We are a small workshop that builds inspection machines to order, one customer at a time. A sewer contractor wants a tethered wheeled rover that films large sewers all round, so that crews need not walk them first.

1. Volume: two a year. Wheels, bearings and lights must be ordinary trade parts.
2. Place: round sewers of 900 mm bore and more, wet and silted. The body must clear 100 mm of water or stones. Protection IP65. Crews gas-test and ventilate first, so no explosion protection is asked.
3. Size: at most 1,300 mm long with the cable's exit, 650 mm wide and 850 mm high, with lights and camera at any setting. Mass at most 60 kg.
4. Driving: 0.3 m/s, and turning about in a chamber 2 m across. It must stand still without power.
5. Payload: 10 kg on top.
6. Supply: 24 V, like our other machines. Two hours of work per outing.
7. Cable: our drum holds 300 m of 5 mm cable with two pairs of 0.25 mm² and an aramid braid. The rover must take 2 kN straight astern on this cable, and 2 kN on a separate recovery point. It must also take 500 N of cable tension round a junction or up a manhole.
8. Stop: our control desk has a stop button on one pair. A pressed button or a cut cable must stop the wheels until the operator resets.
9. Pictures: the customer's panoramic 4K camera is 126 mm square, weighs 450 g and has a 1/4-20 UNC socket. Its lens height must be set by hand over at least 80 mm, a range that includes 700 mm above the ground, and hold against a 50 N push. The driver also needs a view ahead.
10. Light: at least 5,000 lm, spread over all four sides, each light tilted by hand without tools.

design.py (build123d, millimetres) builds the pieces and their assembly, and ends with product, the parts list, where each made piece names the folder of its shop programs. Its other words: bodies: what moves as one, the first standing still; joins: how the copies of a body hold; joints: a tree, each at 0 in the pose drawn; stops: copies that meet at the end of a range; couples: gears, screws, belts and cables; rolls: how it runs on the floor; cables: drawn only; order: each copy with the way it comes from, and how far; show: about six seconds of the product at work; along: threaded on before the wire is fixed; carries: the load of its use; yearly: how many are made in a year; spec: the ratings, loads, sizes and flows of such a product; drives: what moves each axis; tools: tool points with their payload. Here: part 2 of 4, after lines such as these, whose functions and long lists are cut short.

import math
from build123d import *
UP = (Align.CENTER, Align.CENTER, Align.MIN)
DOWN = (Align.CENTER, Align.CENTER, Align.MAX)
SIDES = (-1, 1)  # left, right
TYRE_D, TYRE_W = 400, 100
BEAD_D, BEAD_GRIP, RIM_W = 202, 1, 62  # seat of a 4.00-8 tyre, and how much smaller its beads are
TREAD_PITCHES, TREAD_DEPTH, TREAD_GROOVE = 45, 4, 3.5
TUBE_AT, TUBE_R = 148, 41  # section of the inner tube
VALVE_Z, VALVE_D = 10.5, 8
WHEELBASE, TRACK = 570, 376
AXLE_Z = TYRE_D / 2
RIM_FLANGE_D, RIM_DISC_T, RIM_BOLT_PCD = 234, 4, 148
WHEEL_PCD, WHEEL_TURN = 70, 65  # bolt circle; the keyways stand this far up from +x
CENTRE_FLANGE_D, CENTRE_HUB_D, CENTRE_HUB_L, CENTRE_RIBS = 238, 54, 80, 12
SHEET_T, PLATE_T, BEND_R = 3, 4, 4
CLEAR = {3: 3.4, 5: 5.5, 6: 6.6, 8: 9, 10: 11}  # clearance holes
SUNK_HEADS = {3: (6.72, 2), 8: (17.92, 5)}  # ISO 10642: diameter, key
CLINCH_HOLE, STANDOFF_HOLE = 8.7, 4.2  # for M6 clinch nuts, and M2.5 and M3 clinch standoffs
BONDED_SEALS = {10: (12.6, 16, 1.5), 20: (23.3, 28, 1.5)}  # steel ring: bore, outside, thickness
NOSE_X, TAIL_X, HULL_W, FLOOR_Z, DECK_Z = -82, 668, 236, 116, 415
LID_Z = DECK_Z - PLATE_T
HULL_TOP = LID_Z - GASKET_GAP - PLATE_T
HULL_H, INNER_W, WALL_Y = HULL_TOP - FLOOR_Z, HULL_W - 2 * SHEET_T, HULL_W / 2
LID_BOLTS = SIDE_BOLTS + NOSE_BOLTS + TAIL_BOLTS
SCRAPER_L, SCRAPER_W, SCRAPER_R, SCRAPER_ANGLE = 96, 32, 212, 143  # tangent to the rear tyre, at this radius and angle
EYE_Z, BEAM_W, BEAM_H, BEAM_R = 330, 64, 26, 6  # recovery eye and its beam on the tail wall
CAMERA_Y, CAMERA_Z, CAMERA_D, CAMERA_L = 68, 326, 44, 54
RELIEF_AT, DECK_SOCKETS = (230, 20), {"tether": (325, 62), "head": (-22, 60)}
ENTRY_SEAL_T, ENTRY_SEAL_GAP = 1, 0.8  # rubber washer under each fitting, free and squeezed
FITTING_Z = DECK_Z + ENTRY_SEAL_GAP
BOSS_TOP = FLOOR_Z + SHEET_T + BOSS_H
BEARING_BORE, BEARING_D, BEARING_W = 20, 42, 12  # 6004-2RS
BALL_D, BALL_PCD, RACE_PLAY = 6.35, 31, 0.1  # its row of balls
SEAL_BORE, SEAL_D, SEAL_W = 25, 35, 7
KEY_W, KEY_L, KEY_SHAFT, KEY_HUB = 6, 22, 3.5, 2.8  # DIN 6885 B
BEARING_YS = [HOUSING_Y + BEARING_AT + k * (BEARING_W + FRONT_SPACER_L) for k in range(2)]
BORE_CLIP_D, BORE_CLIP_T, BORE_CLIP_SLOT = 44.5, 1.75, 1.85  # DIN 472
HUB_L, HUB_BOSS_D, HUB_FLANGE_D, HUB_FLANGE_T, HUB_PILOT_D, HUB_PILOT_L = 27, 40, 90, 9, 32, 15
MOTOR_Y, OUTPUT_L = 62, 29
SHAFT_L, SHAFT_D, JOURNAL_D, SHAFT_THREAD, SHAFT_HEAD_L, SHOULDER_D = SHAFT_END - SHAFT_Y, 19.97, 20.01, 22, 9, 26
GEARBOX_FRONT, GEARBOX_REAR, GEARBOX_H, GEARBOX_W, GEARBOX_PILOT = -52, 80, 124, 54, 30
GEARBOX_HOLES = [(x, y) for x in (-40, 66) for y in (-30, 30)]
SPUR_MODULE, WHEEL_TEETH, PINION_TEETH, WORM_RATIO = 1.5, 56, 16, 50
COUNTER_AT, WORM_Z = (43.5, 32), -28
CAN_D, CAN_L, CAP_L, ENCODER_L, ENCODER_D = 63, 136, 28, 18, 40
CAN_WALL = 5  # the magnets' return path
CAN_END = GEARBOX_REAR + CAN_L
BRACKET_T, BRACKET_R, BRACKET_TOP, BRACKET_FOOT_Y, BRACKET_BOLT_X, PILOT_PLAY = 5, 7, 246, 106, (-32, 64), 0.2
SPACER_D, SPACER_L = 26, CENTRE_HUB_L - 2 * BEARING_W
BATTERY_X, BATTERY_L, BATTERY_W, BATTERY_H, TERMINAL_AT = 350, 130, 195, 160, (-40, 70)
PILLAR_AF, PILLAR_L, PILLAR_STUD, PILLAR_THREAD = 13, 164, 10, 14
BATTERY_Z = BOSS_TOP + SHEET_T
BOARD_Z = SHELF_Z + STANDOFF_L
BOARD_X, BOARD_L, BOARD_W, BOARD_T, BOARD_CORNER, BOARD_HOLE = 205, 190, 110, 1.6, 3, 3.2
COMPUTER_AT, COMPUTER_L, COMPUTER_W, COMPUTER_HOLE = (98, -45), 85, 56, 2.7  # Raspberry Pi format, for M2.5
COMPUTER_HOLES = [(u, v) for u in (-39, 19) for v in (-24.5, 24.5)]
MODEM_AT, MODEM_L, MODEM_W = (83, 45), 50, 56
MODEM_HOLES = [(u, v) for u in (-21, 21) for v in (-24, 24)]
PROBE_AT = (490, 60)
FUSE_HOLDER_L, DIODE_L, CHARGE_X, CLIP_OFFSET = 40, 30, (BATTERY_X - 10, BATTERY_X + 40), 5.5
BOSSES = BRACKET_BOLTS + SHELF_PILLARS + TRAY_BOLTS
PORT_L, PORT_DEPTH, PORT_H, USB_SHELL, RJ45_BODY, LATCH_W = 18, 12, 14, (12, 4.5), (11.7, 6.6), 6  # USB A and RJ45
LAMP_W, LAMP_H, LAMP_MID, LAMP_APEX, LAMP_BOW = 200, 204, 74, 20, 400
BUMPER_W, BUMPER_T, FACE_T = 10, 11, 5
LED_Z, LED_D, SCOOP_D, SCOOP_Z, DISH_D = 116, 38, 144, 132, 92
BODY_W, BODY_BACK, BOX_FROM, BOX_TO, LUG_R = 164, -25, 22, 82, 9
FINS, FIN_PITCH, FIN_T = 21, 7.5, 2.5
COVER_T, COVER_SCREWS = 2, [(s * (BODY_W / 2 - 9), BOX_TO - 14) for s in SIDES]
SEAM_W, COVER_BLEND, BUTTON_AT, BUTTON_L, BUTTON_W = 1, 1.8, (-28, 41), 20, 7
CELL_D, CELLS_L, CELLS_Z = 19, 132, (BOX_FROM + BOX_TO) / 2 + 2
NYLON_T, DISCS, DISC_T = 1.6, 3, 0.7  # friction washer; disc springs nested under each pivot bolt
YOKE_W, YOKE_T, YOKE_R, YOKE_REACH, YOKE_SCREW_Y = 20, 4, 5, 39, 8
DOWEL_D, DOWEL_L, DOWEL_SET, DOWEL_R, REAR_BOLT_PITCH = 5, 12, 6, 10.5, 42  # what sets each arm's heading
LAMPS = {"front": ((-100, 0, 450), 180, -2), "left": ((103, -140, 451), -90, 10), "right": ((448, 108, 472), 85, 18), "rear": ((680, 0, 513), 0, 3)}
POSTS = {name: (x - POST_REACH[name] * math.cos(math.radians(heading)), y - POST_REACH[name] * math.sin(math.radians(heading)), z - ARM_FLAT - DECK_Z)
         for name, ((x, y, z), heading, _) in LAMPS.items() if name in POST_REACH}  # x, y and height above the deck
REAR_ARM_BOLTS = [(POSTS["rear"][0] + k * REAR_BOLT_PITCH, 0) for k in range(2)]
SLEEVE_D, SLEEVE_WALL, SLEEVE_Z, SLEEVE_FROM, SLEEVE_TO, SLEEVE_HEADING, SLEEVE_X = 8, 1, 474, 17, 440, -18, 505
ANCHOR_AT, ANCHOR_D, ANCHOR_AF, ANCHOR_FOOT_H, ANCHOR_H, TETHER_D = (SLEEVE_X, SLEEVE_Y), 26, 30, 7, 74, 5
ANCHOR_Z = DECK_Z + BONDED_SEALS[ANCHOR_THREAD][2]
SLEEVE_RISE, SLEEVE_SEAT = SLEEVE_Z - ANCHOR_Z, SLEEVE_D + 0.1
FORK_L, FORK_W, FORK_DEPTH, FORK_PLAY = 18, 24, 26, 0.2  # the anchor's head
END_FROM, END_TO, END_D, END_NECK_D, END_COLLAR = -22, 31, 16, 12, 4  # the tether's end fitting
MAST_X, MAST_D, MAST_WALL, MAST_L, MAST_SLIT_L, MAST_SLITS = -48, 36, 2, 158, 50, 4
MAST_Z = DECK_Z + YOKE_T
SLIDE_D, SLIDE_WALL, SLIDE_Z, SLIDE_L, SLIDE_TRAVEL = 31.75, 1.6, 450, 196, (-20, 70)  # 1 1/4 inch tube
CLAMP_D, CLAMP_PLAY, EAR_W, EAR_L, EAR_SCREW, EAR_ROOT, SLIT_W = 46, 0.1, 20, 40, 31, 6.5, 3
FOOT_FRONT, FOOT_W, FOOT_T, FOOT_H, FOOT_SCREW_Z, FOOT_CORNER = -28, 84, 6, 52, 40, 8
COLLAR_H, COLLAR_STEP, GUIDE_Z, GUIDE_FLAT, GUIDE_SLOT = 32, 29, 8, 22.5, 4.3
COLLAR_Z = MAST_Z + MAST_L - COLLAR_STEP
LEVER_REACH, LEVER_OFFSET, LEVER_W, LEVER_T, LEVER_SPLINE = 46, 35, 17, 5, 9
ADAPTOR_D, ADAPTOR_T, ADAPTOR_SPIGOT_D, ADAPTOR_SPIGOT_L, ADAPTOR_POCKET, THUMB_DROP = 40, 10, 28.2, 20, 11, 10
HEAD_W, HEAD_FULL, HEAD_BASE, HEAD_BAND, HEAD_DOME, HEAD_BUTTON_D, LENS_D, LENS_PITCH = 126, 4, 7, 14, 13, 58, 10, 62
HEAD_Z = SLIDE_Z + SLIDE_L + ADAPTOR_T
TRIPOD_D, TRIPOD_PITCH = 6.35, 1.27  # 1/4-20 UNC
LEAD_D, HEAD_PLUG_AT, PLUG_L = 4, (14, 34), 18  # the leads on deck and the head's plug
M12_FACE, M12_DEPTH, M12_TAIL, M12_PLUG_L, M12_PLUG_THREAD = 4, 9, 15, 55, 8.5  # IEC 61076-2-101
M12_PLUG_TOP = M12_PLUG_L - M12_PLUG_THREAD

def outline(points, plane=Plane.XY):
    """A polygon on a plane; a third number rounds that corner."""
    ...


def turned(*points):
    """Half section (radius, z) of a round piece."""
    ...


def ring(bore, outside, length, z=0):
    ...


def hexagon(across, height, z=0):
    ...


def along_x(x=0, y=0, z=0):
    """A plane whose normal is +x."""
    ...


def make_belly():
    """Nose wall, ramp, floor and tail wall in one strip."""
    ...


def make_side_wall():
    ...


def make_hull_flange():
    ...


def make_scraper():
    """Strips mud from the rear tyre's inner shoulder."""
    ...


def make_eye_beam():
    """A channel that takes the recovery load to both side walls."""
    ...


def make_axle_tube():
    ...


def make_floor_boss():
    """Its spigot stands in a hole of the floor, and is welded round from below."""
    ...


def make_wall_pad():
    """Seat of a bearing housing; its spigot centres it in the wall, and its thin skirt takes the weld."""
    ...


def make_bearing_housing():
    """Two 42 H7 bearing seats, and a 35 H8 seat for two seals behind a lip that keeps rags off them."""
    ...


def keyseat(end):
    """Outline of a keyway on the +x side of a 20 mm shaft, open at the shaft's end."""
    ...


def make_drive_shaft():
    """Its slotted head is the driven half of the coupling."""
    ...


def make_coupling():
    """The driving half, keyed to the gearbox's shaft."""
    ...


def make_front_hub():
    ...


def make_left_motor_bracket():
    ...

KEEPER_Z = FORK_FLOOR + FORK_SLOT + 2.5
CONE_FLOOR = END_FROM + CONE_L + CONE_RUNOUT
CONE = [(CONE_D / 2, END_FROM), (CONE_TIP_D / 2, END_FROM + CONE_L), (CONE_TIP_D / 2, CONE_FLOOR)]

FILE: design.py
GUIDE_TURN = 180 / MAST_SLITS  # the guide screw passes between two slits


def make_mast_tube():
    """Its top is slit into four fingers, which the collar closes like a collet."""
    with BuildPart() as tube:
        add(ring(MAST_D - 2 * MAST_WALL, MAST_D, MAST_L))
        with PolarLocations(0, 1, GUIDE_TURN), Locations(along_x(0, 0, COLLAR_Z + GUIDE_Z - MAST_Z)):
            Cylinder(GUIDE_SLOT / 2, MAST_D, align=UP, mode=Mode.SUBTRACT)
        with BuildSketch(*[along_x(0, 0, MAST_L).rotated((0, 0, k * 360 / MAST_SLITS)) for k in range(MAST_SLITS)]):
            SlotOverall(2 * MAST_SLIT_L, SLIT_W, rotation=90)
        extrude(amount=MAST_D, mode=Mode.SUBTRACT)
    return tube.part


SLOT_ENDS = [COLLAR_Z + GUIDE_Z - SLIDE_Z - travel for travel in SLIDE_TRAVEL]


def make_mast_slide():
    with BuildPart() as tube:
        add(ring(SLIDE_D - 2 * SLIDE_WALL, SLIDE_D, SLIDE_L))
        with BuildSketch(Plane.XZ), Locations((0, sum(SLOT_ENDS) / 2)):
            SlotCenterToCenter(SLOT_ENDS[0] - SLOT_ENDS[1], GUIDE_SLOT, rotation=90)  # keys the tube and ends its travel
        extrude(amount=-SLIDE_D, mode=Mode.SUBTRACT)
        with Locations(along_x(0, 0, SLIDE_L - THUMB_DROP)):
            Cylinder(CLEAR[5] / 2, SLIDE_D, align=DOWN, mode=Mode.SUBTRACT)
    return tube.part


ADAPTOR_SKIN = [(ADAPTOR_SPIGOT_D / 2 - 1, -ADAPTOR_SPIGOT_L), (ADAPTOR_SPIGOT_D / 2, 1 - ADAPTOR_SPIGOT_L), (ADAPTOR_SPIGOT_D / 2, 0), (SLIDE_D / 2, 0), (ADAPTOR_D / 2, 4), (ADAPTOR_D / 2, ADAPTOR_T)]


def make_head_adaptor():
    """A 1/4-20 UNC tripod screw goes up through it into the head."""
    with BuildPart() as adaptor:
        revolve(turned((ADAPTOR_POCKET / 2, -ADAPTOR_SPIGOT_L), *ADAPTOR_SKIN, (CLEAR[6] / 2, ADAPTOR_T), (CLEAR[6] / 2, 0), (ADAPTOR_POCKET / 2, 0)), Axis.Z)
        with Locations(along_x(0, 0, -THUMB_DROP)):
            Cylinder(2.5, ADAPTOR_D, align=DOWN, mode=Mode.SUBTRACT)  # M5
    return adaptor.part


# ================================================================ bought: wheels
def tyre_section(sink):
    """The tyre's wall, with its crown this much lower."""
    r, w, bead, rim = TYRE_D / 2 - sink, TYRE_W / 2, (BEAD_D - BEAD_GRIP) / 2, RIM_W / 2
    with BuildSketch(Plane.XZ) as section:
        with BuildLine():
            ThreePointArc((r - 12, 12 + sink / 2 - w), (r, 0), (r - 12, w - 12 - sink / 2))
            for s in SIDES:
                ThreePointArc((r - 12, s * (w - 12 - sink / 2)), (r - 22, s * (w - 4 - sink * 0.6)), (162, s * (w - 0.5)))
                ThreePointArc((162, s * (w - 0.5)), (138, s * (w - 2)), (bead + 19, s * (rim + 7)))
                Polyline((bead + 19, s * (rim + 7)), (bead + 18, s * rim), (bead, s * rim), (bead, 0))
        make_face()
        with Locations((TUBE_AT, 0)):
            Circle(TUBE_R + 0.2, mode=Mode.SUBTRACT)
        with Locations((bead, 0)):
            Rectangle(40, RIM_W - 22, mode=Mode.SUBTRACT)  # open between the beads
    return section.sketch


def make_tyre():
    """Five rows of blocks, parted by zigzag grooves."""
    step = 360 / TREAD_PITCHES
    p, g = math.pi * TYRE_D / TREAD_PITCHES / 2, TREAD_GROOVE / 2
    rows = [((0, step), [(g - p, -3), (0, -10), (p - g, -3), (p - g, 3), (0, 10), (g - p, 3)])]
    for s in SIDES:
        rows.append(((step / 2,), [(g - p, s * 14), (0, s * 7), (p - g, s * 14), (p - g, s * 23), (0, s * 30), (g - p, s * 23)]))
        rows.append(((0, step), [(g + 1 - p, s * 34), (0, s * 27), (p - g - 1, s * 34), (p - g - 3, s * 52), (g + 3 - p, s * 52)]))
    with BuildPart() as pitch:
        for turns, corners in rows:
            for turn in turns:
                extrude(outline(corners, along_x(168)).rotate(Axis.Z, turn), amount=TYRE_W / 2, dir=Vector(1, 0, 0).rotate(Axis.Z, turn))
        revolve(tyre_section(0), Axis.Z, step, mode=Mode.INTERSECT)
        revolve(tyre_section(TREAD_DEPTH), Axis.Z, step)
    first, *others = [Rot(0, 0, k * step) * pitch.part.solid() for k in range(TREAD_PITCHES)]
    return first.fuse(*others, glue=True)


def make_inner_tube():
    with BuildPart() as tube:
        Torus(TUBE_AT, TUBE_R)
        with BuildLine(Plane.XZ) as path:
            FilletPolyline((TUBE_AT - 30, VALVE_Z), (76, VALVE_Z), (76, VALVE_Z + 20), radius=8)
        with BuildSketch(along_x(TUBE_AT - 30, 0, VALVE_Z)):
            Circle(VALVE_D / 2)
        sweep(path=path.line)
        Torus(TUBE_AT, TUBE_R - 1.5, mode=Mode.SUBTRACT)
    return tube.part


def valve_hole():
    with BuildPart() as hole:
        with Locations(along_x(70, 0, VALVE_Z)):
            Cylinder(VALVE_D / 2 + 0.5, 40, align=UP)
    return hole.part


def make_front_rim():
    """Two pressed halves, bolted back to back."""
    t, bead, w, lip = RIM_DISC_T / 2, BEAD_D / 2, RIM_W / 2, RIM_FLANGE_D / 2
    skin = [(HUB_PILOT_D / 2, t), (58, t), (60, t + 1.5), (63, t + 1.5), (65, t), (87, t, 5), (92, 19, 3), (bead - t - 2, 21, 2), (bead - t, w + t, 4), (lip - 5, w + t, 2), (lip - 2, w + 6.5),
            (lip, w + 5), (lip - 3, w, 3), (bead, w), (bead - 0.5, 19.5, 2), (94, 17, 2), (88.5, 0)]
    with BuildPart() as rim:
        revolve(turned(*skin, *[(p[0], -p[1], *p[2:]) for p in skin[-2::-1]]), Axis.Z)
        with PolarLocations(WHEEL_PCD / 2, 4, 45):
            Hole(CLEAR[8] / 2)
        with BuildSketch(Plane.XY.offset(-t - 5)), PolarLocations(RIM_BOLT_PCD / 2, 6, 30):
            RegularPolygon(5, 6, major_radius=False, rotation=13)  # heads and nuts of the bolts that join the halves
        extrude(amount=RIM_DISC_T + 9)
        add(valve_hole(), mode=Mode.SUBTRACT)
    return rim.part


def make_rear_centre():
    seat = (BEARING_D - 0.08) / 2
    bead, w, lip, hub, half = BEAD_D / 2, RIM_W / 2, CENTRE_FLANGE_D / 2, CENTRE_HUB_D / 2, CENTRE_HUB_L / 2
    skin = [(16, half - BEARING_W), (seat, half - BEARING_W), (seat, half), (hub, half, 2), (hub, 2, 3), (bead - 4, 2, 3), (bead - 3, w + 5, 4), (lip - 1, w + 6, 3), (lip - 1, w), (bead, w)]
    with BuildPart() as centre:
        revolve(turned(*skin, *[(p[0], -p[1], *p[2:]) for p in skin[::-1]]), Axis.Z)
        with BuildPart(mode=Mode.PRIVATE) as rib:
            with BuildSketch():
                with BuildLine():
                    ThreePointArc((hub - 2, -2), (60, 6), (bead - 3, -4))
                    Line((bead - 3, -4), (bead - 2.5, 3))
                    ThreePointArc((bead - 2.5, 3), (60, 12), (hub - 2, 3))
                    Line((hub - 2, 3), (hub - 2, -2))
                make_face()
            extrude(amount=half, both=True)
            revolve(turned((0, 4 - half), (hub, 4 - half), (bead, 1 - w), (bead, w - 1), (hub, half - 4), (0, half - 4)), Axis.Z, mode=Mode.INTERSECT)
        with PolarLocations(0, CENTRE_RIBS, 11):
            add(rib.part)
        add(valve_hole(), mode=Mode.SUBTRACT)
    return centre.part


# ================================================================ bought: gear motor; the output shaft is z, the motor lies along +x
MOTOR_AXIS = Axis((0, 0, WORM_Z), (1, 0, 0))
ARMATURE_BEARINGS = (GEARBOX_REAR + 2, CAN_END + CAP_L - 9)


def motor_section(*points):
    """Half section (x, radius) about the motor's axis."""
    return outline(points, Plane.XY.offset(WORM_Z))


def gearbox_outline(z, inset=0):
    with BuildSketch(Plane.XY.offset(z)) as shape:
        with Locations(((GEARBOX_FRONT + GEARBOX_REAR) / 2, 0)):
            RectangleRounded(GEARBOX_REAR - GEARBOX_FRONT - 2 * inset, GEARBOX_H - 2 * inset, 22 - inset)
    return shape.sketch


def make_gearbox_case():
    with BuildPart() as case:
        extrude(gearbox_outline(0), amount=-GEARBOX_W)
        extrude(gearbox_outline(-4, 3.5), amount=-GEARBOX_W, mode=Mode.SUBTRACT)
        Cylinder(GEARBOX_PILOT / 2, 4, align=UP)
        with Locations(*GEARBOX_HOLES):
            Cylinder(6, 17, align=DOWN)
            Hole(3, 14)  # M6
        Hole(BEARING_BORE / 2 + 0.02)
        with Locations((*COUNTER_AT, -1)):
            Cylinder(5.02, 4, align=DOWN, mode=Mode.SUBTRACT)
        with Locations(along_x(GEARBOX_REAR, 0, WORM_Z)):
            Hole(9, 6)
    return case.part


def make_gearbox_cover():
    with BuildPart() as cover:
        extrude(gearbox_outline(-GEARBOX_W), amount=-3)
        with Locations((0, 0, -GEARBOX_W)):
            with Locations((0, 0), COUNTER_AT):
                Cylinder(14, 6, align=UP)
            Cylinder(BEARING_BORE / 2 + 0.02, 6, align=UP, mode=Mode.SUBTRACT)
            with Locations(COUNTER_AT):
                Cylinder(5.02, 6, align=UP, mode=Mode.SUBTRACT)
        with Locations(((GEARBOX_FRONT + GEARBOX_REAR) / 2, 0, -GEARBOX_W - 3)), GridLocations(46, GEARBOX_H - 16, 3, 2):
            Cylinder(4, 3, align=DOWN)  # screw heads
    return cover.part


def make_output_shaft():
    with BuildPart() as shaft:
        r, wheel, foot = SHAFT_D / 2, SPUR_MODULE * WHEEL_TEETH / 2 - 0.1, 0.5 - GEARBOX_W
        revolve(turned((0, foot), (r, foot), (r, -17), (wheel, -17), (wheel, -5), (r, -5), (r, OUTPUT_L - 1), (r - 1, OUTPUT_L), (0, OUTPUT_L)), Axis.Z)  # with its spur wheel
        extrude(keyseat(OUTPUT_L), amount=KEY_W, mode=Mode.SUBTRACT)
    return shaft.part


def make_countershaft():
    """Worm wheel and pinion, drawn at their pitch circles."""
    with BuildPart() as shaft:
        pinion, foot = SPUR_MODULE * PINION_TEETH / 2 - 0.1, 0.5 - GEARBOX_W
        revolve(turned((0, foot), (4.98, foot), (4.98, WORM_Z - 6), (24.9, WORM_Z - 6), (24.9, WORM_Z + 6), (pinion, WORM_Z + 6), (pinion, -4.5), (4.98, -4.5), (4.98, -1.5), (0, -1.5)), Axis.Z)
    return shaft.part


def make_armature():
    """Worm, wound core and commutator on one shaft."""
    x, end = GEARBOX_REAR, CAN_END
    with BuildPart() as armature:
        revolve(motor_section((28, 0), (28, 6.9), (60, 6.9), (60, 4), (x + 12, 4), (x + 12, 12), (x + 18, 18), (x + 24, 18), (x + 24, 21), (end - 16, 21), (end - 16, 18), (end - 10, 18), (end - 2, 11),
                              (end + 16, 11), (end + 16, 4), (end + CAP_L + 8, 4), (end + CAP_L + 8, 0)), MOTOR_AXIS)
        with Locations(along_x(x + 24, 0, WORM_Z)), PolarLocations(21, 12):
            Box(5, 2, CAN_L - 40, align=UP, mode=Mode.SUBTRACT)  # winding slots
    return armature.part


def make_armature_bearing():
    return ring(8.04, 22, 7)


def make_motor_can():
    x, r = GEARBOX_REAR, CAN_D / 2
    with BuildPart() as can:
        revolve(motor_section((x, 9), (x, r), (CAN_END, r), (CAN_END, r - CAN_WALL), (x + 9, r - CAN_WALL), (x + 9, 11), (x + 2, 11), (x + 2, 9)), MOTOR_AXIS)
    return can.part


def make_field_magnet():
    with BuildPart() as magnet:
        revolve(motor_section((GEARBOX_REAR + 22, 21.6), (CAN_END - 14, 21.6), (CAN_END - 14, CAN_D / 2 - CAN_WALL), (GEARBOX_REAR + 22, CAN_D / 2 - CAN_WALL)), MOTOR_AXIS, 130)
    return magnet.part


def make_brush_cap():
    x, end, r = CAN_END, CAN_END + CAP_L, CAN_D / 2 + 1
    with BuildPart() as cap:
        revolve(motor_section((x, r - 3.5), (x, r), (end, r, 3), (end, 6), (end - 2, 6), (end - 2, 11), (end - 9, 11), (end - 9, r - 3.5)), MOTOR_AXIS)
        for s in SIDES:
            with Locations(Plane((x + 9, s * 11.2, WORM_Z), z_dir=(0, s, 0))):
                Cylinder(5.5, r - 6, align=UP)  # brush in its holder, with the lead's terminal
    return cap.part


def make_encoder():
    x = CAN_END + CAP_L
    with BuildPart() as encoder:
        revolve(motor_section((x, 5), (x, ENCODER_D / 2), (x + ENCODER_L, ENCODER_D / 2, 2), (x + ENCODER_L, 0), (x + 10, 0), (x + 10, 5)), MOTOR_AXIS)
    return encoder.part


# ================================================================ bought: floodlight
def bowed(front, back):
    """The slab between two faces parallel to the lamp's bowed front."""
    with BuildPart() as slab:
        with BuildSketch(Plane.XZ), Locations(Location((LAMP_APEX - LAMP_BOW, LAMP_MID), 180)):
            Circle(LAMP_BOW + front)
            Circle(LAMP_BOW + back, mode=Mode.SUBTRACT)
        extrude(amount=LAMP_W, both=True)
    return slab.part


def lamp_outline(inset):
    with BuildSketch(along_x(-LAMP_W / 2, 0, LAMP_MID)) as shape:
        RectangleRounded(LAMP_W - 2 * inset, LAMP_H - 2 * inset, 10 - inset / 2)
    return shape.sketch


def lamp_plate():
    with BuildPart() as plate:
        extrude(lamp_outline(BUMPER_W / 2), amount=LAMP_W)
        add(bowed(FACE_T / 2, -FACE_T / 2), mode=Mode.INTERSECT)
    return plate.part


def make_lamp_bumper():
    w, top, low = LAMP_W / 2 - BUMPER_W, LAMP_MID + LAMP_H / 2 - BUMPER_W, LAMP_MID - LAMP_H / 2 + BUMPER_W
    window = [(-w, top, 5), (-w, low, 5), (-68, low, 30), (-36, low + 12, 60), (36, low + 12, 60), (68, low, 30), (w, low, 5), (w, top, 5)]
    with BuildPart() as bumper:
        extrude(lamp_outline(0), amount=LAMP_W)
        extrude(outline(window, Plane.YZ), amount=LAMP_W, both=True, mode=Mode.SUBTRACT)
        add(bowed(BUMPER_T / 2, -BUMPER_T / 2), mode=Mode.INTERSECT)
        fillet([e for face in bumper.faces().sort_by(SortBy.AREA)[-2:] for e in face.edges()], 2.5)
        add(lamp_plate(), mode=Mode.SUBTRACT)
    return bumper.part


LED_AXIS = along_x(0, 0, LED_Z)
REFLECTOR_X = (2, 15)  # throat and mouth


def make_lamp_face():
    with BuildPart() as face:
        add(lamp_plate())
        with BuildPart(mode=Mode.SUBTRACT):
            with BuildSketch(along_x(0, 0, SCOOP_Z)):
                Circle(SCOOP_D / 2)
                Rectangle(SCOOP_D, SCOOP_D, align=(Align.CENTER, Align.MIN))
            extrude(amount=LAMP_W / 2)
            extrude(lamp_outline(BUMPER_W), amount=LAMP_W, mode=Mode.INTERSECT)
            add(bowed(FACE_T, -0.5), mode=Mode.INTERSECT)
        with BuildPart(mode=Mode.SUBTRACT):
            with Locations(LED_AXIS):
                add(ring(DISH_D - 3, DISH_D, LAMP_W / 2))
            add(bowed(FACE_T, -1.3), mode=Mode.INTERSECT)
        with Locations(LED_AXIS):
            Cylinder(LED_D / 2, LAMP_W / 2, mode=Mode.SUBTRACT)
    return face.part


def make_lamp_body():
    """Die-cast heat sink above, cell box below, a pivot lug at each side."""
    half, top = BODY_W / 2, LAMP_MID + LAMP_H / 2 - BUMPER_W - 3
    with BuildPart() as body:
        extrude(outline([(LAMP_APEX, BOX_TO), (BODY_BACK + 1, BOX_TO), (BODY_BACK + 9, top - 24, 40), (LAMP_APEX - 16, top), (LAMP_APEX, top)], Plane.XZ), amount=half, both=True)
        extrude(outline([(-half, 0), (half, 0), (half, top - 22, 14), (half - 40, top, 90), (40 - half, top, 90), (-half, top - 22, 14)], Plane.YZ), amount=LAMP_W, both=True, mode=Mode.INTERSECT)
        with Locations((-2, 0, BOX_TO)), GridLocations(0, FIN_PITCH, 1, FINS):
            Box(LAMP_W / 2, FIN_PITCH - FIN_T, LAMP_H, align=(Align.MAX, Align.CENTER, Align.MIN), mode=Mode.SUBTRACT)
        extrude(outline([(LAMP_APEX, BOX_FROM), (LAMP_APEX, BOX_TO), (BODY_BACK + COVER_T, BOX_TO), (BODY_BACK + COVER_T, BOX_FROM, 6)], Plane.XZ), amount=half, both=True)
        for s in SIDES:
            with BuildSketch(Plane.XZ.offset(s * half)):
                Circle(LUG_R)
                Polygon((-LUG_R, 0), (LAMP_APEX, 0), (LAMP_APEX, BOX_FROM), (-LUG_R, BOX_FROM), align=None)
                Circle(3, mode=Mode.SUBTRACT)  # M6
            extrude(amount=-s * 14)
        add(bowed(LAMP_W / 2, -FACE_T / 2), mode=Mode.SUBTRACT)
        with Locations(*[(0, s * half, BOX_TO) for s in SIDES]):
            Box(LAMP_W, 2 * SEAM_W, SEAM_W, mode=Mode.SUBTRACT)  # seam between heat sink and cell box
        with Locations(along_x(BODY_BACK, 0, CELLS_Z)):
            Box(CELLS_L + 0.1, 2 * CELL_D - 0.9, COVER_T + CELL_D, align=UP, mode=Mode.SUBTRACT)
            Box(112, 2 * CELL_D - 0.9, 34, align=UP, mode=Mode.SUBTRACT)
        with Locations(*[along_x(BODY_BACK, *at) for at in COVER_SCREWS]):
            Cylinder(1.5, 10, align=UP, mode=Mode.SUBTRACT)  # M3
        with Locations(along_x(0, 0, LED_Z)):
            Cylinder(LED_D / 2, LAMP_APEX, align=UP, mode=Mode.SUBTRACT)
    return body.part


def make_lamp_cover():
    with BuildPart() as cover:
        with BuildSketch(along_x(BODY_BACK, 0, (BOX_FROM + 6 + BOX_TO) / 2)):
            RectangleRounded(BODY_W, BOX_TO - BOX_FROM - 6, 3)
        extrude(amount=COVER_T)
        fillet(cover.faces().sort_by(Axis.X)[0].edges(), COVER_BLEND)
        with BuildSketch(along_x(BODY_BACK, *BUTTON_AT)):
            SlotOverall(BUTTON_L, BUTTON_W, rotation=90)  # the switch's button
        extrude(amount=-COVER_T, taper=20)
        with Locations(*[Plane((BODY_BACK, *at), z_dir=(-1, 0, 0)) for at in COVER_SCREWS]):
            CounterSinkHole(CLEAR[3] / 2, SUNK_HEADS[3][0] / 2, counter_sink_angle=90)
    return cover.part


def make_lamp_cells():
    """Four 18650 cells in a shrink sleeve."""
    with BuildPart() as cells:
        with BuildSketch(Plane.XZ), Locations((BODY_BACK + COVER_T + CELL_D / 2, CELLS_Z)), GridLocations(0, CELL_D - 1, 1, 2):
            Circle(CELL_D / 2)
        extrude(amount=CELLS_L / 2, both=True)
    return cells.part


def make_lamp_driver():
    """Charger and constant-current board."""
    with BuildPart() as driver:
        with Locations((BODY_BACK + 34, 0, CELLS_Z)):
            Box(1.6, 111.9, 2 * CELL_D - 1, align=(Align.MAX, Align.CENTER, Align.CENTER))
            with GridLocations(0, 32, 1, 3):
                Box(13.4, 12, 12, align=(Align.MAX, Align.CENTER, Align.CENTER))
    return driver.part


def make_lamp_reflector():
    (throat, mouth), r = REFLECTOR_X, LED_D / 2
    with BuildPart() as reflector:
        revolve(outline([(0, 11), (throat, 11), (throat, 9.5), (throat + 1, 9.5), (mouth, r - 1), (mouth, r), (0, r)], Plane.XY.offset(LED_Z)), Axis((0, 0, LED_Z), (1, 0, 0)))
    return reflector.part


def make_lamp_led():
    with BuildPart() as led:
        with Locations(LED_AXIS):
            Cylinder(11, REFLECTOR_X[0], align=UP)  # its board, held down by the reflector
            Cylinder(9.4, 7, align=UP)
    return led.part


def make_lamp_window():
    with BuildPart() as window:
        with Locations(along_x(REFLECTOR_X[1], 0, LED_Z)):
            Cylinder(LED_D / 2 - 0.04, 2, align=UP)
    return window.part


# ================================================================ bought: cameras
def head_section(z, width):
    """A square with full, flowing corners."""
    turns = [math.radians(a) for a in range(0, 360, 15)]
    radii = [width / 2 / (abs(math.cos(a)) ** HEAD_FULL + abs(math.sin(a)) ** HEAD_FULL) ** (1 / HEAD_FULL) for a in turns]
    with BuildSketch(Plane.XY.offset(z)) as section:
        with BuildLine():
            Spline(*[(r * math.cos(a), r * math.sin(a)) for r, a in zip(radii, turns)], periodic=True)
        make_face()
    return section.sketch


BAND_TOP = HEAD_BASE + HEAD_BAND
HEAD_TOP = BAND_TOP + HEAD_DOME


def make_head_base():
    with BuildPart() as base:
        loft([head_section(0, HEAD_W - 40), head_section(HEAD_BASE / 2, HEAD_W - 18), head_section(HEAD_BASE, HEAD_W - 6)])
        extrude(head_section(2, HEAD_W - 42), amount=HEAD_BASE, mode=Mode.SUBTRACT)
        Cylinder(8, 11, align=UP)
        Cylinder(TRIPOD_D / 2, 9, align=UP, mode=Mode.SUBTRACT)
    return base.part


LENSES = [Rot(0, 0, 90 * k) * Location(along_x(HEAD_W / 2 - 9, s * LENS_PITCH / 2, HEAD_BASE + HEAD_BAND / 2)) for k in range(4) for s in SIDES]


def make_head_band():
    with BuildPart() as band:
        loft([head_section(HEAD_BASE, HEAD_W - 5), head_section(HEAD_BASE + HEAD_BAND / 2, HEAD_W), head_section(BAND_TOP, HEAD_W - 4)])
        extrude(head_section(HEAD_BASE, HEAD_W - 22), amount=HEAD_BAND, mode=Mode.SUBTRACT)
        with Locations(*LENSES):
            Cylinder(LENS_D / 2, 30, mode=Mode.SUBTRACT)
    return band.part


def make_head_lens():
    with BuildPart() as lens:
        revolve(turned((0, -4), (LENS_D / 2, -4), (LENS_D / 2, 7.5, 3), (0, 7.5)), Axis.Z)
    return lens.part


def make_head_top():
    with BuildPart() as top:
        loft([head_section(BAND_TOP + rise, HEAD_W - less) for rise, less in ((0, 5), (4, 11), (8, 25), (11, 44), (HEAD_DOME, 62))])
        loft([head_section(BAND_TOP, HEAD_W - 14), head_section(BAND_TOP + 8, HEAD_W - 50)], mode=Mode.SUBTRACT)
        with Locations((0, 0, HEAD_TOP - 3)):
            Cylinder(HEAD_BUTTON_D / 2 + 2, 3, align=UP, mode=Mode.SUBTRACT)
    return top.part


def make_head_bezel():
    return ring(HEAD_BUTTON_D, HEAD_BUTTON_D + 4, 3, HEAD_TOP - 3)


def make_head_button():
    with BuildPart() as button:
        revolve(turned((0, HEAD_TOP - 3), (HEAD_BUTTON_D / 2, HEAD_TOP - 3), (HEAD_BUTTON_D / 2, HEAD_TOP + 0.5, 1), (0, HEAD_TOP + 0.5)), Axis.Z)
    return button.part


def make_head_board():
    """Image processor and cell."""
    with BuildPart() as board:
        with Locations((0, 0, 11)):
            Box(86, 86, 1.6, align=UP)
            Box(60, 50, 9, align=UP)
    return board.part


def make_head_plug():
    with BuildPart() as plug:
        with BuildSketch():
            SlotOverall(15, 7)
        extrude(amount=-PLUG_L)
    return plug.part


def make_nose_camera():
    """Its M16 x 1.5 stem goes through the nose wall; z points forward."""
    r = CAMERA_D / 2
    with BuildPart() as camera:
        revolve(turned((0, -12), (8, -12), (8, 0), (r - 3, 0), (r - 3, CAMERA_L - 14), (r, CAMERA_L - 12), (r, CAMERA_L, 2), (r - 5, CAMERA_L), (r - 6, CAMERA_L - 3),
                       (9, CAMERA_L - 3), (9, CAMERA_L - 8), (0, CAMERA_L - 8)), Axis.Z)
        extrude(outline([(-6, 10), (6, 10), (6, r + 10, 3), (-6, r + 10, 3)]), amount=6)  # lug, for setting it upright
        with Locations((0, 0, CAMERA_L - 3)), PolarLocations(12.5, 8):
            Cylinder(2, 1, align=UP)  # ring of diodes
    return camera.part


def make_nose_lens():
    with BuildPart() as lens:
        revolve(turned((0, CAMERA_L - 8), (9, CAMERA_L - 8), (9, CAMERA_L - 1, 4), (0, CAMERA_L - 1)), Axis.Z)
    return lens.part


# ================================================================ bought: electrics
TERMINALS = [(TERMINAL_AT[0], s * TERMINAL_AT[1]) for s in SIDES]  # plus, minus
TERMINAL_H = 8


def make_battery_case():
    with BuildPart() as case:
        with BuildSketch():
            RectangleRounded(BATTERY_L, BATTERY_W, 6)
        extrude(amount=BATTERY_H - 4)
        chamfer(case.edges().group_by(Axis.Z)[0], 2.5)
        with Locations((0, 0, 4)):
            Box(BATTERY_L - 8, BATTERY_W - 8, BATTERY_H, align=UP, mode=Mode.SUBTRACT)
    return case.part


def make_battery_top():
    with BuildPart() as top:
        with BuildSketch(Plane.XY.offset(BATTERY_H - 4)):
            RectangleRounded(BATTERY_L, BATTERY_W, 6)
        extrude(amount=4)
        fillet(top.edges().group_by(Axis.Z)[-1], 3)
        with Locations(*[(*at, BATTERY_H) for at in TERMINALS]):
            Hole(6)
    return top.part


def make_battery_cells():
    """Eight prismatic cells, linked in series."""
    count, pitch, high, posts = 8, 23.4, 128, 90
    with BuildPart() as cells:
        with GridLocations(0, pitch, 1, count):
            Box(BATTERY_L - 8, 23, high, align=UP)
            with Locations((-posts / 2, 0, high), (posts / 2, 0, high)):
                Cylinder(6, 6, align=UP)
        with Locations(*[((-1) ** k * posts / 2, (k - count / 2) * pitch, high + 6) for k in range(1, count)]):
            Box(14, pitch + 14, 2, align=UP)
    return cells.part


def make_protection_board():
    with BuildPart() as board:
        Box(BATTERY_L - 8.2, BATTERY_W - 8.2, 2, align=UP)
        Box(50, 100, 16, align=UP)  # heat sink of its switches
    return board.part


def make_battery_terminal():
    with BuildPart() as terminal:
        revolve(turned((0, -18), (6.03, -18), (6.03, 0), (9, 0), (9, TERMINAL_H), (3, TERMINAL_H), (3, -2), (0, -2)), Axis.Z)
    return terminal.part


def make_terminal_fuse():
    with BuildPart() as fuse:
        with BuildSketch():
            RectangleRounded(22, 22, 3)
        extrude(amount=14)
        add(hexagon(10, 5, 14))
        Cylinder(3, 6, align=DOWN)
    return fuse.part


def make_charge_fuse():
    with BuildPart() as holder:
        with BuildSketch():
            RectangleRounded(FUSE_HOLDER_L, 16, 2)
        extrude(amount=14)
        Box(22, 10, 28, align=UP)  # cap over the blade fuse
    return holder.part


def make_charge_diode():
    with BuildPart() as diode:
        with BuildSketch():
            RectangleRounded(DIODE_L, 20, 2)
        extrude(amount=14)
    return diode.part


def make_cable_clip():
    with BuildPart() as clip:
        Box(19, 19, 1.5, align=UP)
        with Locations(along_x(0, 0, CLIP_OFFSET)):
            Cylinder(4.5, 8)
            Cylinder(3.2, 8, mode=Mode.SUBTRACT)
        with Locations((0, 0, CLIP_OFFSET)):
            Box(8, 2, 5, align=UP, mode=Mode.SUBTRACT)  # the lead is pushed in through this gap
    return clip.part


def module_board(length, width, holes, hole, chips):
    with BuildPart() as board:
        with BuildSketch():
            RectangleRounded(length, width, 3)
            with Locations(*holes):
                Circle(hole / 2, mode=Mode.SUBTRACT)
        extrude(amount=BOARD_T)
        for x, y, *size in chips:
            with Locations((x, y, BOARD_T)):
                Box(*size, align=UP)
    return board.part


HEADER_AT, SUPPLY_TERMINAL_AT, LINE_TERMINAL_AT = (-10, -24.5, 8.5), (0, 22, 9), (-19, 0, 11)  # u, v and height


def make_computer():
    return module_board(COMPUTER_L, COMPUTER_W, COMPUTER_HOLES, COMPUTER_HOLE, [(-14, 2, 16, 16, 7), (4, 2, 11, 15, 1.5), (*HEADER_AT[:2], 50, 5, HEADER_AT[2])])


def make_modem():
    return module_board(MODEM_L, MODEM_W, MODEM_HOLES, BOARD_HOLE, [(-3, 0, 12, 12, 2), (*LINE_TERMINAL_AT[:2], 9, 12, LINE_TERMINAL_AT[2]), (*SUPPLY_TERMINAL_AT[:2], 12, 8, SUPPLY_TERMINAL_AT[2])])


# A socket's origin is the middle of its mouth, on the board; its plug comes from +x.
INWARD, OUTWARD = (Align.MAX, Align.CENTER, Align.CENTER), (Align.MIN, Align.CENTER, Align.CENTER)
PORT_PITCH, USB_ZS, USB_GRIP_L, USB_SPRING, RJ45_Z, RJ45_BOOT_L = 18.5, (4, 11), 28, 0.04, 5, 24
RJ45_TOP = RJ45_Z + RJ45_BODY[1] / 2


def make_usb_socket():
    with BuildPart() as port:
        Box(PORT_L, 15, PORT_H, align=(Align.MAX, Align.CENTER, Align.MIN))
        with Locations(*[(0, 0, z) for z in USB_ZS]):
            Box(PORT_DEPTH, USB_SHELL[0], USB_SHELL[1] - USB_SPRING, align=INWARD, mode=Mode.SUBTRACT)
    return port.part


def make_usb_plug():
    with BuildPart() as plug:
        with BuildSketch(along_x(0, 0, USB_ZS[1])):
            RectangleRounded(16, 8, 2)
        extrude(amount=USB_GRIP_L)
        with Locations((0, 0, USB_ZS[1])):
            Box(PORT_DEPTH, *USB_SHELL, align=INWARD)
    return plug.part

def make_network_socket():
    """The latch catches behind the lip at its mouth."""
    with BuildPart() as port:
        Box(PORT_L, 15, PORT_H, align=(Align.MAX, Align.CENTER, Align.MIN))
        with Locations((0, 0, RJ45_Z)):
            Box(PORT_DEPTH, *[size + 0.1 for size in RJ45_BODY], align=INWARD, mode=Mode.SUBTRACT)
        channel = [(0, 0), (0, 2.5), (-1, 2.5), (-1, 3.2), (-PORT_DEPTH, 3.2), (-PORT_DEPTH, 0)]
        extrude(outline([(x, RJ45_TOP + z) for x, z in channel], Plane.XZ), amount=LATCH_W / 2 + 0.1, both=True, mode=Mode.SUBTRACT)
    return port.part


def make_network_plug():
    root = 0.1 - PORT_DEPTH
    latch = [(root, 0), (root, 2.4), (-5, 2.4), (-1.05, 3), (-1.05, 2.4), (5, 2.4), (5, 1.7), (root + 1.5, 1.7), (root + 1.5, 0)]
    with BuildPart() as plug:
        with Locations((root, 0, RJ45_Z)):
            Box(2 * PORT_DEPTH, *RJ45_BODY, align=OUTWARD)
        extrude(outline([(x, RJ45_TOP + z) for x, z in latch], Plane.XZ), amount=LATCH_W / 2, both=True)
        with BuildSketch(along_x(8, 0, RJ45_Z)):
            RectangleRounded(13, 9, 2)  # boot
        extrude(amount=RJ45_BOOT_L - 8)
    return plug.part


def make_leak_probe():
    with BuildPart() as probe:
        with BuildSketch():
            RectangleRounded(36, 20, 3)
        extrude(amount=10)
        with Locations((8, 0)):
            Box(10, 20, 2, align=UP, mode=Mode.SUBTRACT)  # water runs in between its contacts
    return probe.part


# ================================================================ bought: deck fittings
SWITCH_L = 38


def make_switch_body():
    with BuildPart() as body:
        revolve(turned((0, -SWITCH_L), (10, -SWITCH_L), (10, -14), (11, -14), (11, 0), (13.5, 0), (13.5, 3, 1), (3, 3), (3, -6), (0, -6)), Axis.Z)
        with Locations((0, 0, -SWITCH_L)), GridLocations(0, 12, 1, 2):
            Box(6.3, 2, 8, align=DOWN)
    return body.part


def make_switch_knob():
    with BuildPart() as knob:
        revolve(turned((0, -5.9), (2.95, -5.9), (2.95, 3.1), (10, 3.1), (9, 8, 1), (0, 8)), Axis.Z)
        with BuildSketch(Plane.XY.offset(5)):
            SlotOverall(28, 7)
        extrude(amount=9)
    return knob.part


def make_charge_socket():
    """With its screw cap on."""
    with BuildPart() as socket:
        revolve(turned((0, -18), (6.5, -18), (6.5, -10), (8, -10), (8, 0), (11, 0), (11, 3), (8, 3), (8, 9), (10, 9), (10, 26, 2), (0, 26)), Axis.Z)
        with Locations((0, 0, 11)), PolarLocations(10.4, 12):
            Cylinder(1.2, 20, align=UP, mode=Mode.SUBTRACT)
    return socket.part


def make_test_valve():
    with BuildPart() as valve:
        revolve(turned((0, -9), (6, -9), (6, 0), (8, 0), (8, 14), (0, 14)), Axis.Z)
        add(hexagon(22, 10))
    return valve.part


def make_valve_cap():
    with BuildPart() as cap:
        revolve(turned((8, 10), (11, 10), (10, 32, 4), (0, 32), (0, 14), (8, 14)), Axis.Z)
    return cap.part


def make_relief_valve():
    with BuildPart() as valve:
        revolve(turned((0, -10), (8, -10), (8, 0), (10, 0), (10, 16, 3), (0, 16)), Axis.Z)
        add(hexagon(22, 6))
        with Locations((0, 0, 9)), PolarLocations(10, 6):
            Box(4, 5, 3, mode=Mode.SUBTRACT)  # outlets
    return valve.part


def make_deck_socket():
    """M12, A-coded, in an M16 x 1.5 shell; its contacts are potted."""
    floor = M12_FACE - M12_DEPTH
    with BuildPart() as socket:
        revolve(turned((0, -M12_TAIL), (8, -M12_TAIL), (8, 0), (10, 0), (10, M12_FACE - 0.4), (9.6, M12_FACE), (6, M12_FACE), (6, floor), (4.2, floor), (4.2, M12_FACE - 0.5), (0, M12_FACE - 0.5)), Axis.Z)
        with Locations((0, 4.2, floor)):
            Box(0.9, 0.8, M12_DEPTH, align=UP, mode=Mode.SUBTRACT)  # keyway
    return socket.part


def make_deck_plug():
    """With its screwed ring; the origin is the face that meets the socket."""
    with BuildPart() as plug:
        revolve(turned((4.35, -M12_PLUG_THREAD), (5.6, -M12_PLUG_THREAD), (6, 0.4 - M12_PLUG_THREAD), (6, 0), (10, 0), (10, 5.5), (9.5, 5.5), (9.5, M12_PLUG_TOP - 10), (8.7, M12_PLUG_TOP - 10),
                       (8.7, M12_PLUG_TOP, 2), (0, M12_PLUG_TOP), (0, 0), (4.35, 0)), Axis.Z)
        with PolarLocations(10, 24):
            Box(0.7, 0.7, 5.5, align=UP, mode=Mode.SUBTRACT)
        with Locations((0, 4.3, 0)):
            Box(0.7, 0.7, M12_PLUG_THREAD, align=DOWN)  # key
    return plug.part


def entry_seal(thread, outside):
    return ring(thread, outside, ENTRY_SEAL_T, -(ENTRY_SEAL_T + ENTRY_SEAL_GAP) / 2)


def make_tether_sleeve():
    """A springy tube that keeps the tether from kinking and off the rear tyres."""
    return ring(SLEEVE_D - 2 * SLEEVE_WALL, SLEEVE_D, SLEEVE_TO - SLEEVE_FROM)


def make_potting():
    with BuildPart() as potting:
        revolve(turned((0, END_FROM), *[(r - 0.02, z) for r, z in CONE], (0, CONE_FLOOR)), Axis.Z)
    return potting.part


def make_eye_bolt():
    """DIN 580 M10."""
    with BuildPart() as bolt:
        revolve(turned((0, -17), (4.1, -17), (5, -16.1), (5, 0), (12.5, 0), (12.5, 4), (7, 10), (0, 10)), Axis.Z)
        with Locations(Location((0, 0, 22.5), (90, 0, 0))):
            Torus(17.5, 5)
    return bolt.part


def make_lashing_eye():
    """An M6 eye bolt, for the payload's straps."""
    with BuildPart() as bolt:
        revolve(turned((0, -13), (2.4, -13), (3, -12.4), (3, 0), (10, 0), (10, 3.2), (5.6, 8), (0, 8)), Axis.Z)
        with Locations(Location((0, 0, 18), (90, 0, 0))):
            Torus(14, 4)
    return bolt.part


def clamp_stud(shoulder_d, shoulder_l):
    with BuildPart() as stud:
        revolve(turned((0, -EAR_W), (2.4, -EAR_W), (3, 0.6 - EAR_W), (3, 0), (shoulder_d / 2, 0), (shoulder_d / 2, shoulder_l, 1), (0, shoulder_l)), Axis.Z)
    return stud.part


LEVER_SEAT = LEVER_OFFSET - 7


def make_lever_stud():
    """The lever's insert: a serrated head, drawn plain, with a socket for a key."""
    with BuildPart() as stud:
        add(clamp_stud(12, LEVER_SEAT))
        Cylinder(LEVER_SPLINE / 2, LEVER_OFFSET + LEVER_T, align=UP)
        extrude(socket(4, LEVER_OFFSET + LEVER_T), amount=-5, mode=Mode.SUBTRACT)
    return stud.part


def make_clamp_lever():
    """Pulled 3 outward against its spring it leaves the serration, so it works in short strokes above the deck and parks at any angle."""
    with BuildPart() as lever:
        with BuildSketch(Plane.XY.offset(LEVER_OFFSET)):
            with Locations((LEVER_REACH / 2, 0)):
                SlotCenterToCenter(LEVER_REACH, LEVER_W)
            with Locations((LEVER_REACH - 2, 0)):
                Circle(3.5, mode=Mode.SUBTRACT)
        extrude(amount=LEVER_T)
        add(ring(LEVER_SPLINE, 14, LEVER_OFFSET - LEVER_SEAT, LEVER_SEAT))
        Hole(LEVER_SPLINE / 2)
    return lever.part


def make_ring_screw():
    with BuildPart() as ring_screw:
        add(clamp_stud(11, 7))
        with BuildSketch(Plane.YZ), Locations((0, 23)):
            SlotOverall(38, 20, rotation=90)
            SlotOverall(20, 9, rotation=90, mode=Mode.SUBTRACT)
        extrude(amount=2.5, both=True)
    return ring_screw.part


def make_thumb_screw():
    with BuildPart() as thumb:
        revolve(turned((0, -10), (2, -10), (2.5, -9.4), (2.5, 0), (5, 0), (5, 14), (10, 14), (10, 26, 2), (0, 26)), Axis.Z)
        with Locations((0, 0, 14)), PolarLocations(10.5, 12):
            Cylinder(1.5, 12, align=UP, mode=Mode.SUBTRACT)
    return thumb.part


# ================================================================ standard parts
HEX_HEADS = {6: (10, 4), 8: (13, 5.3)}  # across flats, height
BUTTON_HEADS = {4: (7.6, 2.2, 2.5), 5: (9.5, 2.75, 3)}  # diameter, height, key
WASHER_T, LARGE_WASHER_T = 1.6, 2
SOCKET_HEADS = {2.5: (4.5, 2.5, 2), 3: (5.5, 3, 2.5), 5: (8.5, 5, 4), 6: (10, 6, 5), 8: (13, 8, 6), TRIPOD_D: (9.5, 6.35, 4.8)}  # diameter, height, key


def shank(d, length):
    tip = min(0.6, 0.12 * d)
    return turned((0, -length), (d / 2 - tip, -length), (d / 2, tip - length), (d / 2, 0), (0, 0))


def socket(key, z):
    with BuildSketch(Plane.XY.offset(z)) as shape:
        RegularPolygon(key / 2, 6, major_radius=False)
    return shape.sketch


def hex_bolt(d, length):
    with BuildPart() as bolt:
        revolve(shank(d, length), Axis.Z)
        add(hexagon(*HEX_HEADS[d]))
    return bolt.part


def cap_screw(d, length):
    head, high, key = SOCKET_HEADS[d]
    with BuildPart() as screw:
        revolve(shank(d, length), Axis.Z)
        revolve(turned((0, 0), (head / 2, 0), (head / 2, 0.9 * high), (0.45 * head, high), (0, high)), Axis.Z)
        extrude(socket(key, high), amount=-0.55 * high, mode=Mode.SUBTRACT)
    return screw.part


def button_screw(d, length):
    """ISO 7380."""
    head, high, key = BUTTON_HEADS[d]
    with BuildPart() as screw:
        revolve(shank(d, length), Axis.Z)
        revolve(turned((0, 0), (head / 2, 0), (head / 2, 0.15 * high), (0.38 * head, 0.73 * high, 0.6 * d), (0.2 * head, high), (0, high)), Axis.Z)
        extrude(socket(key, high), amount=-0.65 * high, mode=Mode.SUBTRACT)
    return screw.part


def make_disc_spring():
    """DIN 2093 A 12.5, unloaded."""
    with BuildPart() as disc:
        revolve(turned((6.25, 0), (6.25, DISC_T), (3.1, DISC_T + 0.3), (3.1, 0.3)), Axis.Z)
    return disc.part


def sunk_screw(d, length):
    head, key = SUNK_HEADS[d]
    with BuildPart() as screw:
        revolve(shank(d, length), Axis.Z)
        revolve(turned((0, 0), (head / 2, 0), (0, -head / 2)), Axis.Z)
        extrude(socket(key, 0), amount=-0.4 * d, mode=Mode.SUBTRACT)
    return screw.part


def make_dowel():
    with BuildPart() as dowel:
        Cylinder(DOWEL_D / 2, DOWEL_L, align=UP)
        chamfer(dowel.edges().filter_by(GeomType.CIRCLE), 0.5)
    return dowel.part


def make_set_screw():
    with BuildPart() as screw:
        revolve(shank(6, 8), Axis.Z)
        extrude(socket(3, 0), amount=-3, mode=Mode.SUBTRACT)
    return screw.part


def nut(d, across, high, collar=0):
    with BuildPart() as piece:
        add(hexagon(across, high))
        if collar:
            with Locations((0, 0, high)):
                Cone(0.47 * across, 0.4 * across, collar, align=UP)
        Hole(d / 2)
    return piece.part


def make_clinch_nut():
    with BuildPart() as piece:
        revolve(turned((3, -0.9), (CLINCH_HOLE / 2, -0.9), (CLINCH_HOLE / 2, 0), (5.5, 0), (5.5, 4), (3, 4)), Axis.Z)
    return piece.part


def make_blind_nut():
    """A clinch nut with a closed end, so that no water follows the thread."""
    with BuildPart() as piece:
        revolve(turned((3, -0.9), (CLINCH_HOLE / 2, -0.9), (CLINCH_HOLE / 2, 0), (5.5, 0), (5.5, 11), (4.5, 12), (0, 12), (0, 10), (3, 10)), Axis.Z)
    return piece.part


def bonded_ring(d):
    return ring(*BONDED_SEALS[d])


def bonded_lip(d):
    """Its thin inner web centres it on the bolt."""
    bore, _, t = BONDED_SEALS[d]
    r, wide = d / 2 + 0.35, (bore - d) / 2 - 0.35
    half = [(d / 2, 0.4 * t), (r, 0.3 * t), (r + wide / 4, -0.15 * t), (r + wide / 2, -0.15 * t), (r + wide, 0)]
    with BuildPart() as lip:
        revolve(turned(*half, *[(x, t - z) for x, z in half[::-1]]), Axis.Z)
    return lip.part


def make_inner_ring():
    with BuildPart() as inner:
        add(ring(BEARING_BORE, 27, BEARING_W))
        chamfer(inner.edges().filter_by(GeomType.CIRCLE).group_by(SortBy.RADIUS)[0], 0.5)
        with Locations((0, 0, BEARING_W / 2)):
            Torus(BALL_PCD / 2, BALL_D / 2 + RACE_PLAY, mode=Mode.SUBTRACT)  # raceway
    return inner.part


def make_outer_ring():
    """With its balls and seals."""
    with BuildPart() as outer:
        add(ring(27.6, BEARING_D, BEARING_W))
        chamfer(outer.edges().filter_by(GeomType.CIRCLE).group_by(SortBy.RADIUS)[-1], 0.5)
        with Locations((0, 0, BEARING_W / 2)):
            Torus(BALL_PCD / 2, BALL_D / 2)  # row of balls
    return outer.part


def make_key():
    with BuildPart() as key:
        Box(KEY_L, KEY_W, KEY_W, align=UP)
        chamfer(key.edges().filter_by(Axis.X), 0.3)
    return key.part


def make_bore_circlip():
    outer = BORE_CLIP_D / 2
    with BuildPart() as clip:
        with BuildSketch():
            Circle(outer)
            with Locations((0, -0.8)):
                Circle(outer - 3.3, mode=Mode.SUBTRACT)
            with Locations((0, 3.4 - outer)):
                RectangleRounded(17, 5, 1)
            Circle(outer, mode=Mode.INTERSECT)
            Rectangle(7.1, 2 * outer, align=(Align.CENTER, Align.MAX), mode=Mode.SUBTRACT)
            with Locations((-6, 4.2 - outer), (6, 4.2 - outer)):
                Circle(1.25, mode=Mode.SUBTRACT)
        extrude(amount=BORE_CLIP_T)
    return clip.part


def make_shaft_seal():
    """The open, sprung side at +z faces the water, which presses the lip on; the dust lip at z = 0 faces the hull."""
    r, outer = SEAL_BORE / 2, SEAL_D / 2
    with BuildPart() as seal:
        revolve(turned((outer - 0.5, 0), (outer, 0.7), (outer, SEAL_W - 0.7), (outer - 0.5, SEAL_W), (outer - 1.5, SEAL_W), (outer - 1.5, 2), (r + 2.1, 2), (r + 2.1, 4), (r + 2.8, 4.6), (r + 2.1, 6.6),
                       (r + 1.6, 6.6), (r - 0.1, 5), (r + 1.4, 2), (r + 1.4, 1.3), (r - 0.1, 0.6), (r - 0.1, 0.3), (r + 1.5, 0)), Axis.Z)
    return seal.part


def o_ring(bore, cord):
    with BuildPart() as piece:
        Torus((bore + cord) / 2, cord / 2)
    return piece.part


# ================================================================ places
FLIP = Rot(180, 0, 0)


def axle(s, y, x=0, turn=0):
    """A place on an axle's line, y out from the middle on side s, with z pointing outward; turn raises its x."""
    return Pos(x, s * y, AXLE_Z) * Rot(-90 * s, 0, 0) * Rot(0, 0, -s * turn)


def driven(s, y):
    return axle(s, y, 0, WHEEL_TURN)


def trailing(s, y):
    return axle(s, y, WHEELBASE, WHEEL_TURN)


def key_at(s, y):
    return driven(s, y) * Location(along_x(BEARING_BORE / 2 - KEY_SHAFT)) * Rot(0, 0, 90)


def facing(x, y, z):
    """A place whose z points to the nose."""
    return Location(Plane((x, y, z), x_dir=(0, -1, 0), z_dir=(-1, 0, 0)))


def scraper_at(s):
    c, n = math.cos(math.radians(SCRAPER_ANGLE)), math.sin(math.radians(SCRAPER_ANGLE))
    return Location(Plane((WHEELBASE + SCRAPER_R * c, s * WALL_Y, AXLE_Z + SCRAPER_R * n), x_dir=(s * n, 0, -s * c), z_dir=(c, 0, n)))


def on_deck(at):
    return Pos(*at[:2], DECK_Z)


def on_seal(at):
    return Pos(*at[:2], FITTING_Z)


def under_lid(at):
    return Pos(*at[:2], LID_Z) * FLIP


def on_shelf(at, turn=180):
    return Pos(*at, BOARD_Z) * Rot(0, 0, turn)


MOTORS = [axle(s, MOTOR_Y) for s in SIDES]
FRONT_BEARINGS = [(s, y) for s in SIDES for y in BEARING_YS]
REAR_BEARINGS = [(s, (TRACK - CENTRE_HUB_L) / 2 + k * (SPACER_L + BEARING_W)) for s in SIDES for k in range(2)]
PIVOTS = {name: Pos(at) * Rot(0, 0, heading) for name, (at, heading, _) in LAMPS.items()}
LAMP_PLACES = [PIVOTS[name] * Rot(0, -tilt, 0) for name, (_, _, tilt) in LAMPS.items()]
YOKES = [PIVOTS[name] * Pos(-YOKE_REACH, 0, 0) for name in POSTS]
LAMP_SIDES = [place * Rot(-90 * s, 0, 0) for place in LAMP_PLACES for s in SIDES]
POST_FEET = [on_deck(POSTS[name]) * Rot(0, 0, LAMPS[name][1]) for name in ("left", "right")]
POST_TOPS = [foot * Pos(0, 0, POSTS[name][2]) for foot, name in zip(POST_FEET, POSTS)]
UNDER_TONGUE = [on_deck(at) * Pos(0, 0, POSTS["rear"][2] - BRACKET_T) * FLIP for at in REAR_ARM_BOLTS]
BATTERY = Pos(BATTERY_X, 0, BATTERY_Z)
BAR_Z = BATTERY_Z + PILLAR_L
USB_PORTS = [on_shelf(COMPUTER_AT) * Pos(COMPUTER_L / 2, s * PORT_PITCH, BOARD_T) for s in SIDES]
NETWORK_PORTS = [on_shelf(at) * Pos(length / 2, 0, BOARD_T) for at, length in ((COMPUTER_AT, COMPUTER_L), (MODEM_AT, MODEM_L))]
DECK_PLUGS = [on_seal(at) * Pos(0, 0, M12_FACE) for at in DECK_SOCKETS.values()]
MAST, HEAD = Pos(MAST_X, 0, 0), Pos(MAST_X, 0, HEAD_Z)
LEVER = MAST * Pos(EAR_SCREW, -EAR_W / 2, MAST_Z + FOOT_SCREW_Z) * Rot(90, 0, 0)
ANCHOR = Pos(*ANCHOR_AT, ANCHOR_Z) * Rot(0, 0, SLEEVE_HEADING)
TETHER = ANCHOR * Location(along_x(0, 0, SLEEVE_RISE))
KEEPER = ANCHOR * Pos(0, -FORK_W / 2, KEEPER_Z) * Rot(90, 0, 0)
UNDER_ANCHOR = under_lid(ANCHOR_AT) * Rot(0, 0, -SLEEVE_HEADING)
CAMERA, TAIL_WALL = facing(NOSE_X - ENTRY_SEAL_GAP, CAMERA_Y, CAMERA_Z), Location(along_x(TAIL_X, 0, EYE_Z))

if __name__ == "__main__":
    wall, boss, scraper, pad, clinch = make_side_wall(), make_floor_boss(), make_scraper(), make_wall_pad(), make_clinch_nut()
    housing, shaft, coupling, hub, key = make_bearing_housing(), make_drive_shaft(), make_coupling(), make_front_hub(), make_key()
    inner_ring, outer_ring = make_inner_ring(), make_outer_ring()
    tyre, tube, rim, centre = make_tyre(), make_inner_tube(), make_front_rim(), make_rear_centre()
    m6x12, m6x16, m6x20, m8x20, m8x30 = hex_bolt(6, 12), hex_bolt(6, 16), hex_bolt(6, 20), hex_bolt(8, 20), cap_screw(8, 30)
    washer, wide_washer = ring(6.4, 12, WASHER_T), ring(6.4, 2 * LUG_R, NYLON_T)
    lock_nut_16, jack = nut(16, 19, 2.8), make_network_socket()

    def copies(piece, places):
        return [place * piece for place in places]

    assembly = Compound(children=[
        Pos(0, 0, FLOOR_Z) * make_belly(),  # Belly-1
        *copies(wall, [Pos(0, y, FLOOR_Z) * Rot(90, 0, 0) for y in (-INNER_W / 2, WALL_Y)]),  # Side wall
        Pos(0, 0, HULL_TOP) * make_hull_flange(),  # Hull flange-1
        *copies(boss, [Pos(*at, FLOOR_Z + SHEET_T) for at in BOSSES]),  # Floor boss
        *copies(pad, [axle(s, WALL_Y) for s in SIDES]),  # Wall pad
        *copies(scraper, [scraper_at(s) for s in SIDES]),  # Scraper
        axle(1, 0, WHEELBASE) * make_axle_tube(),  # Axle tube-1
        facing(TAIL_X - SHEET_T, 0, EYE_Z) * make_eye_beam(),  # Eye beam-1
        *copies(clinch, [Pos(*at, HULL_TOP) * FLIP for at in LID_BOLTS]),  # Flange nut
        TAIL_WALL * bonded_ring(10),  # Eye seal-1
        TAIL_WALL * bonded_lip(10),  # Eye seal lip-1
        TAIL_WALL * Pos(0, 0, BONDED_SEALS[10][2]) * make_eye_bolt(),  # Recovery eye-1
        facing(TAIL_X - SHEET_T - PLATE_T, 0, EYE_Z) * nut(10, 16, 8.4),  # Eye nut-1
        CAMERA * make_nose_camera(),  # Nose camera-1
        CAMERA * make_nose_lens(),  # Nose lens-1
        Location(along_x(NOSE_X + SHEET_T, CAMERA_Y, CAMERA_Z)) * lock_nut_16,  # Camera nut-1
        Pos(*PROBE_AT, FLOOR_Z + SHEET_T) * make_leak_probe(),  # Leak probe-1

        *copies(make_gearbox_case(), MOTORS),  # Gearbox case
        *copies(make_gearbox_cover(), MOTORS),  # Gearbox cover
        *copies(make_output_shaft(), [driven(s, MOTOR_Y) for s in SIDES]),  # Output shaft
        *copies(make_countershaft(), [place * Pos(COUNTER_AT) for place in MOTORS]),  # Countershaft
        *copies(make_armature(), MOTORS),  # Armature
        *copies(make_armature_bearing(), [place * Location(along_x(x, 0, WORM_Z)) for place in MOTORS for x in ARMATURE_BEARINGS]),  # Armature bearing
        *copies(make_motor_can(), MOTORS),  # Motor can
        *copies(make_field_magnet(), [place * Pos(0, 0, WORM_Z) * Rot(turn, 0, 0) * Pos(0, 0, -WORM_Z) for place in MOTORS for turn in (25, 205)]),  # Field magnet
        *copies(make_brush_cap(), MOTORS),  # Brush cap
        *copies(make_encoder(), MOTORS),  # Encoder
        Pos(0, 0, BOSS_TOP) * make_left_motor_bracket(),  # Left motor bracket-1
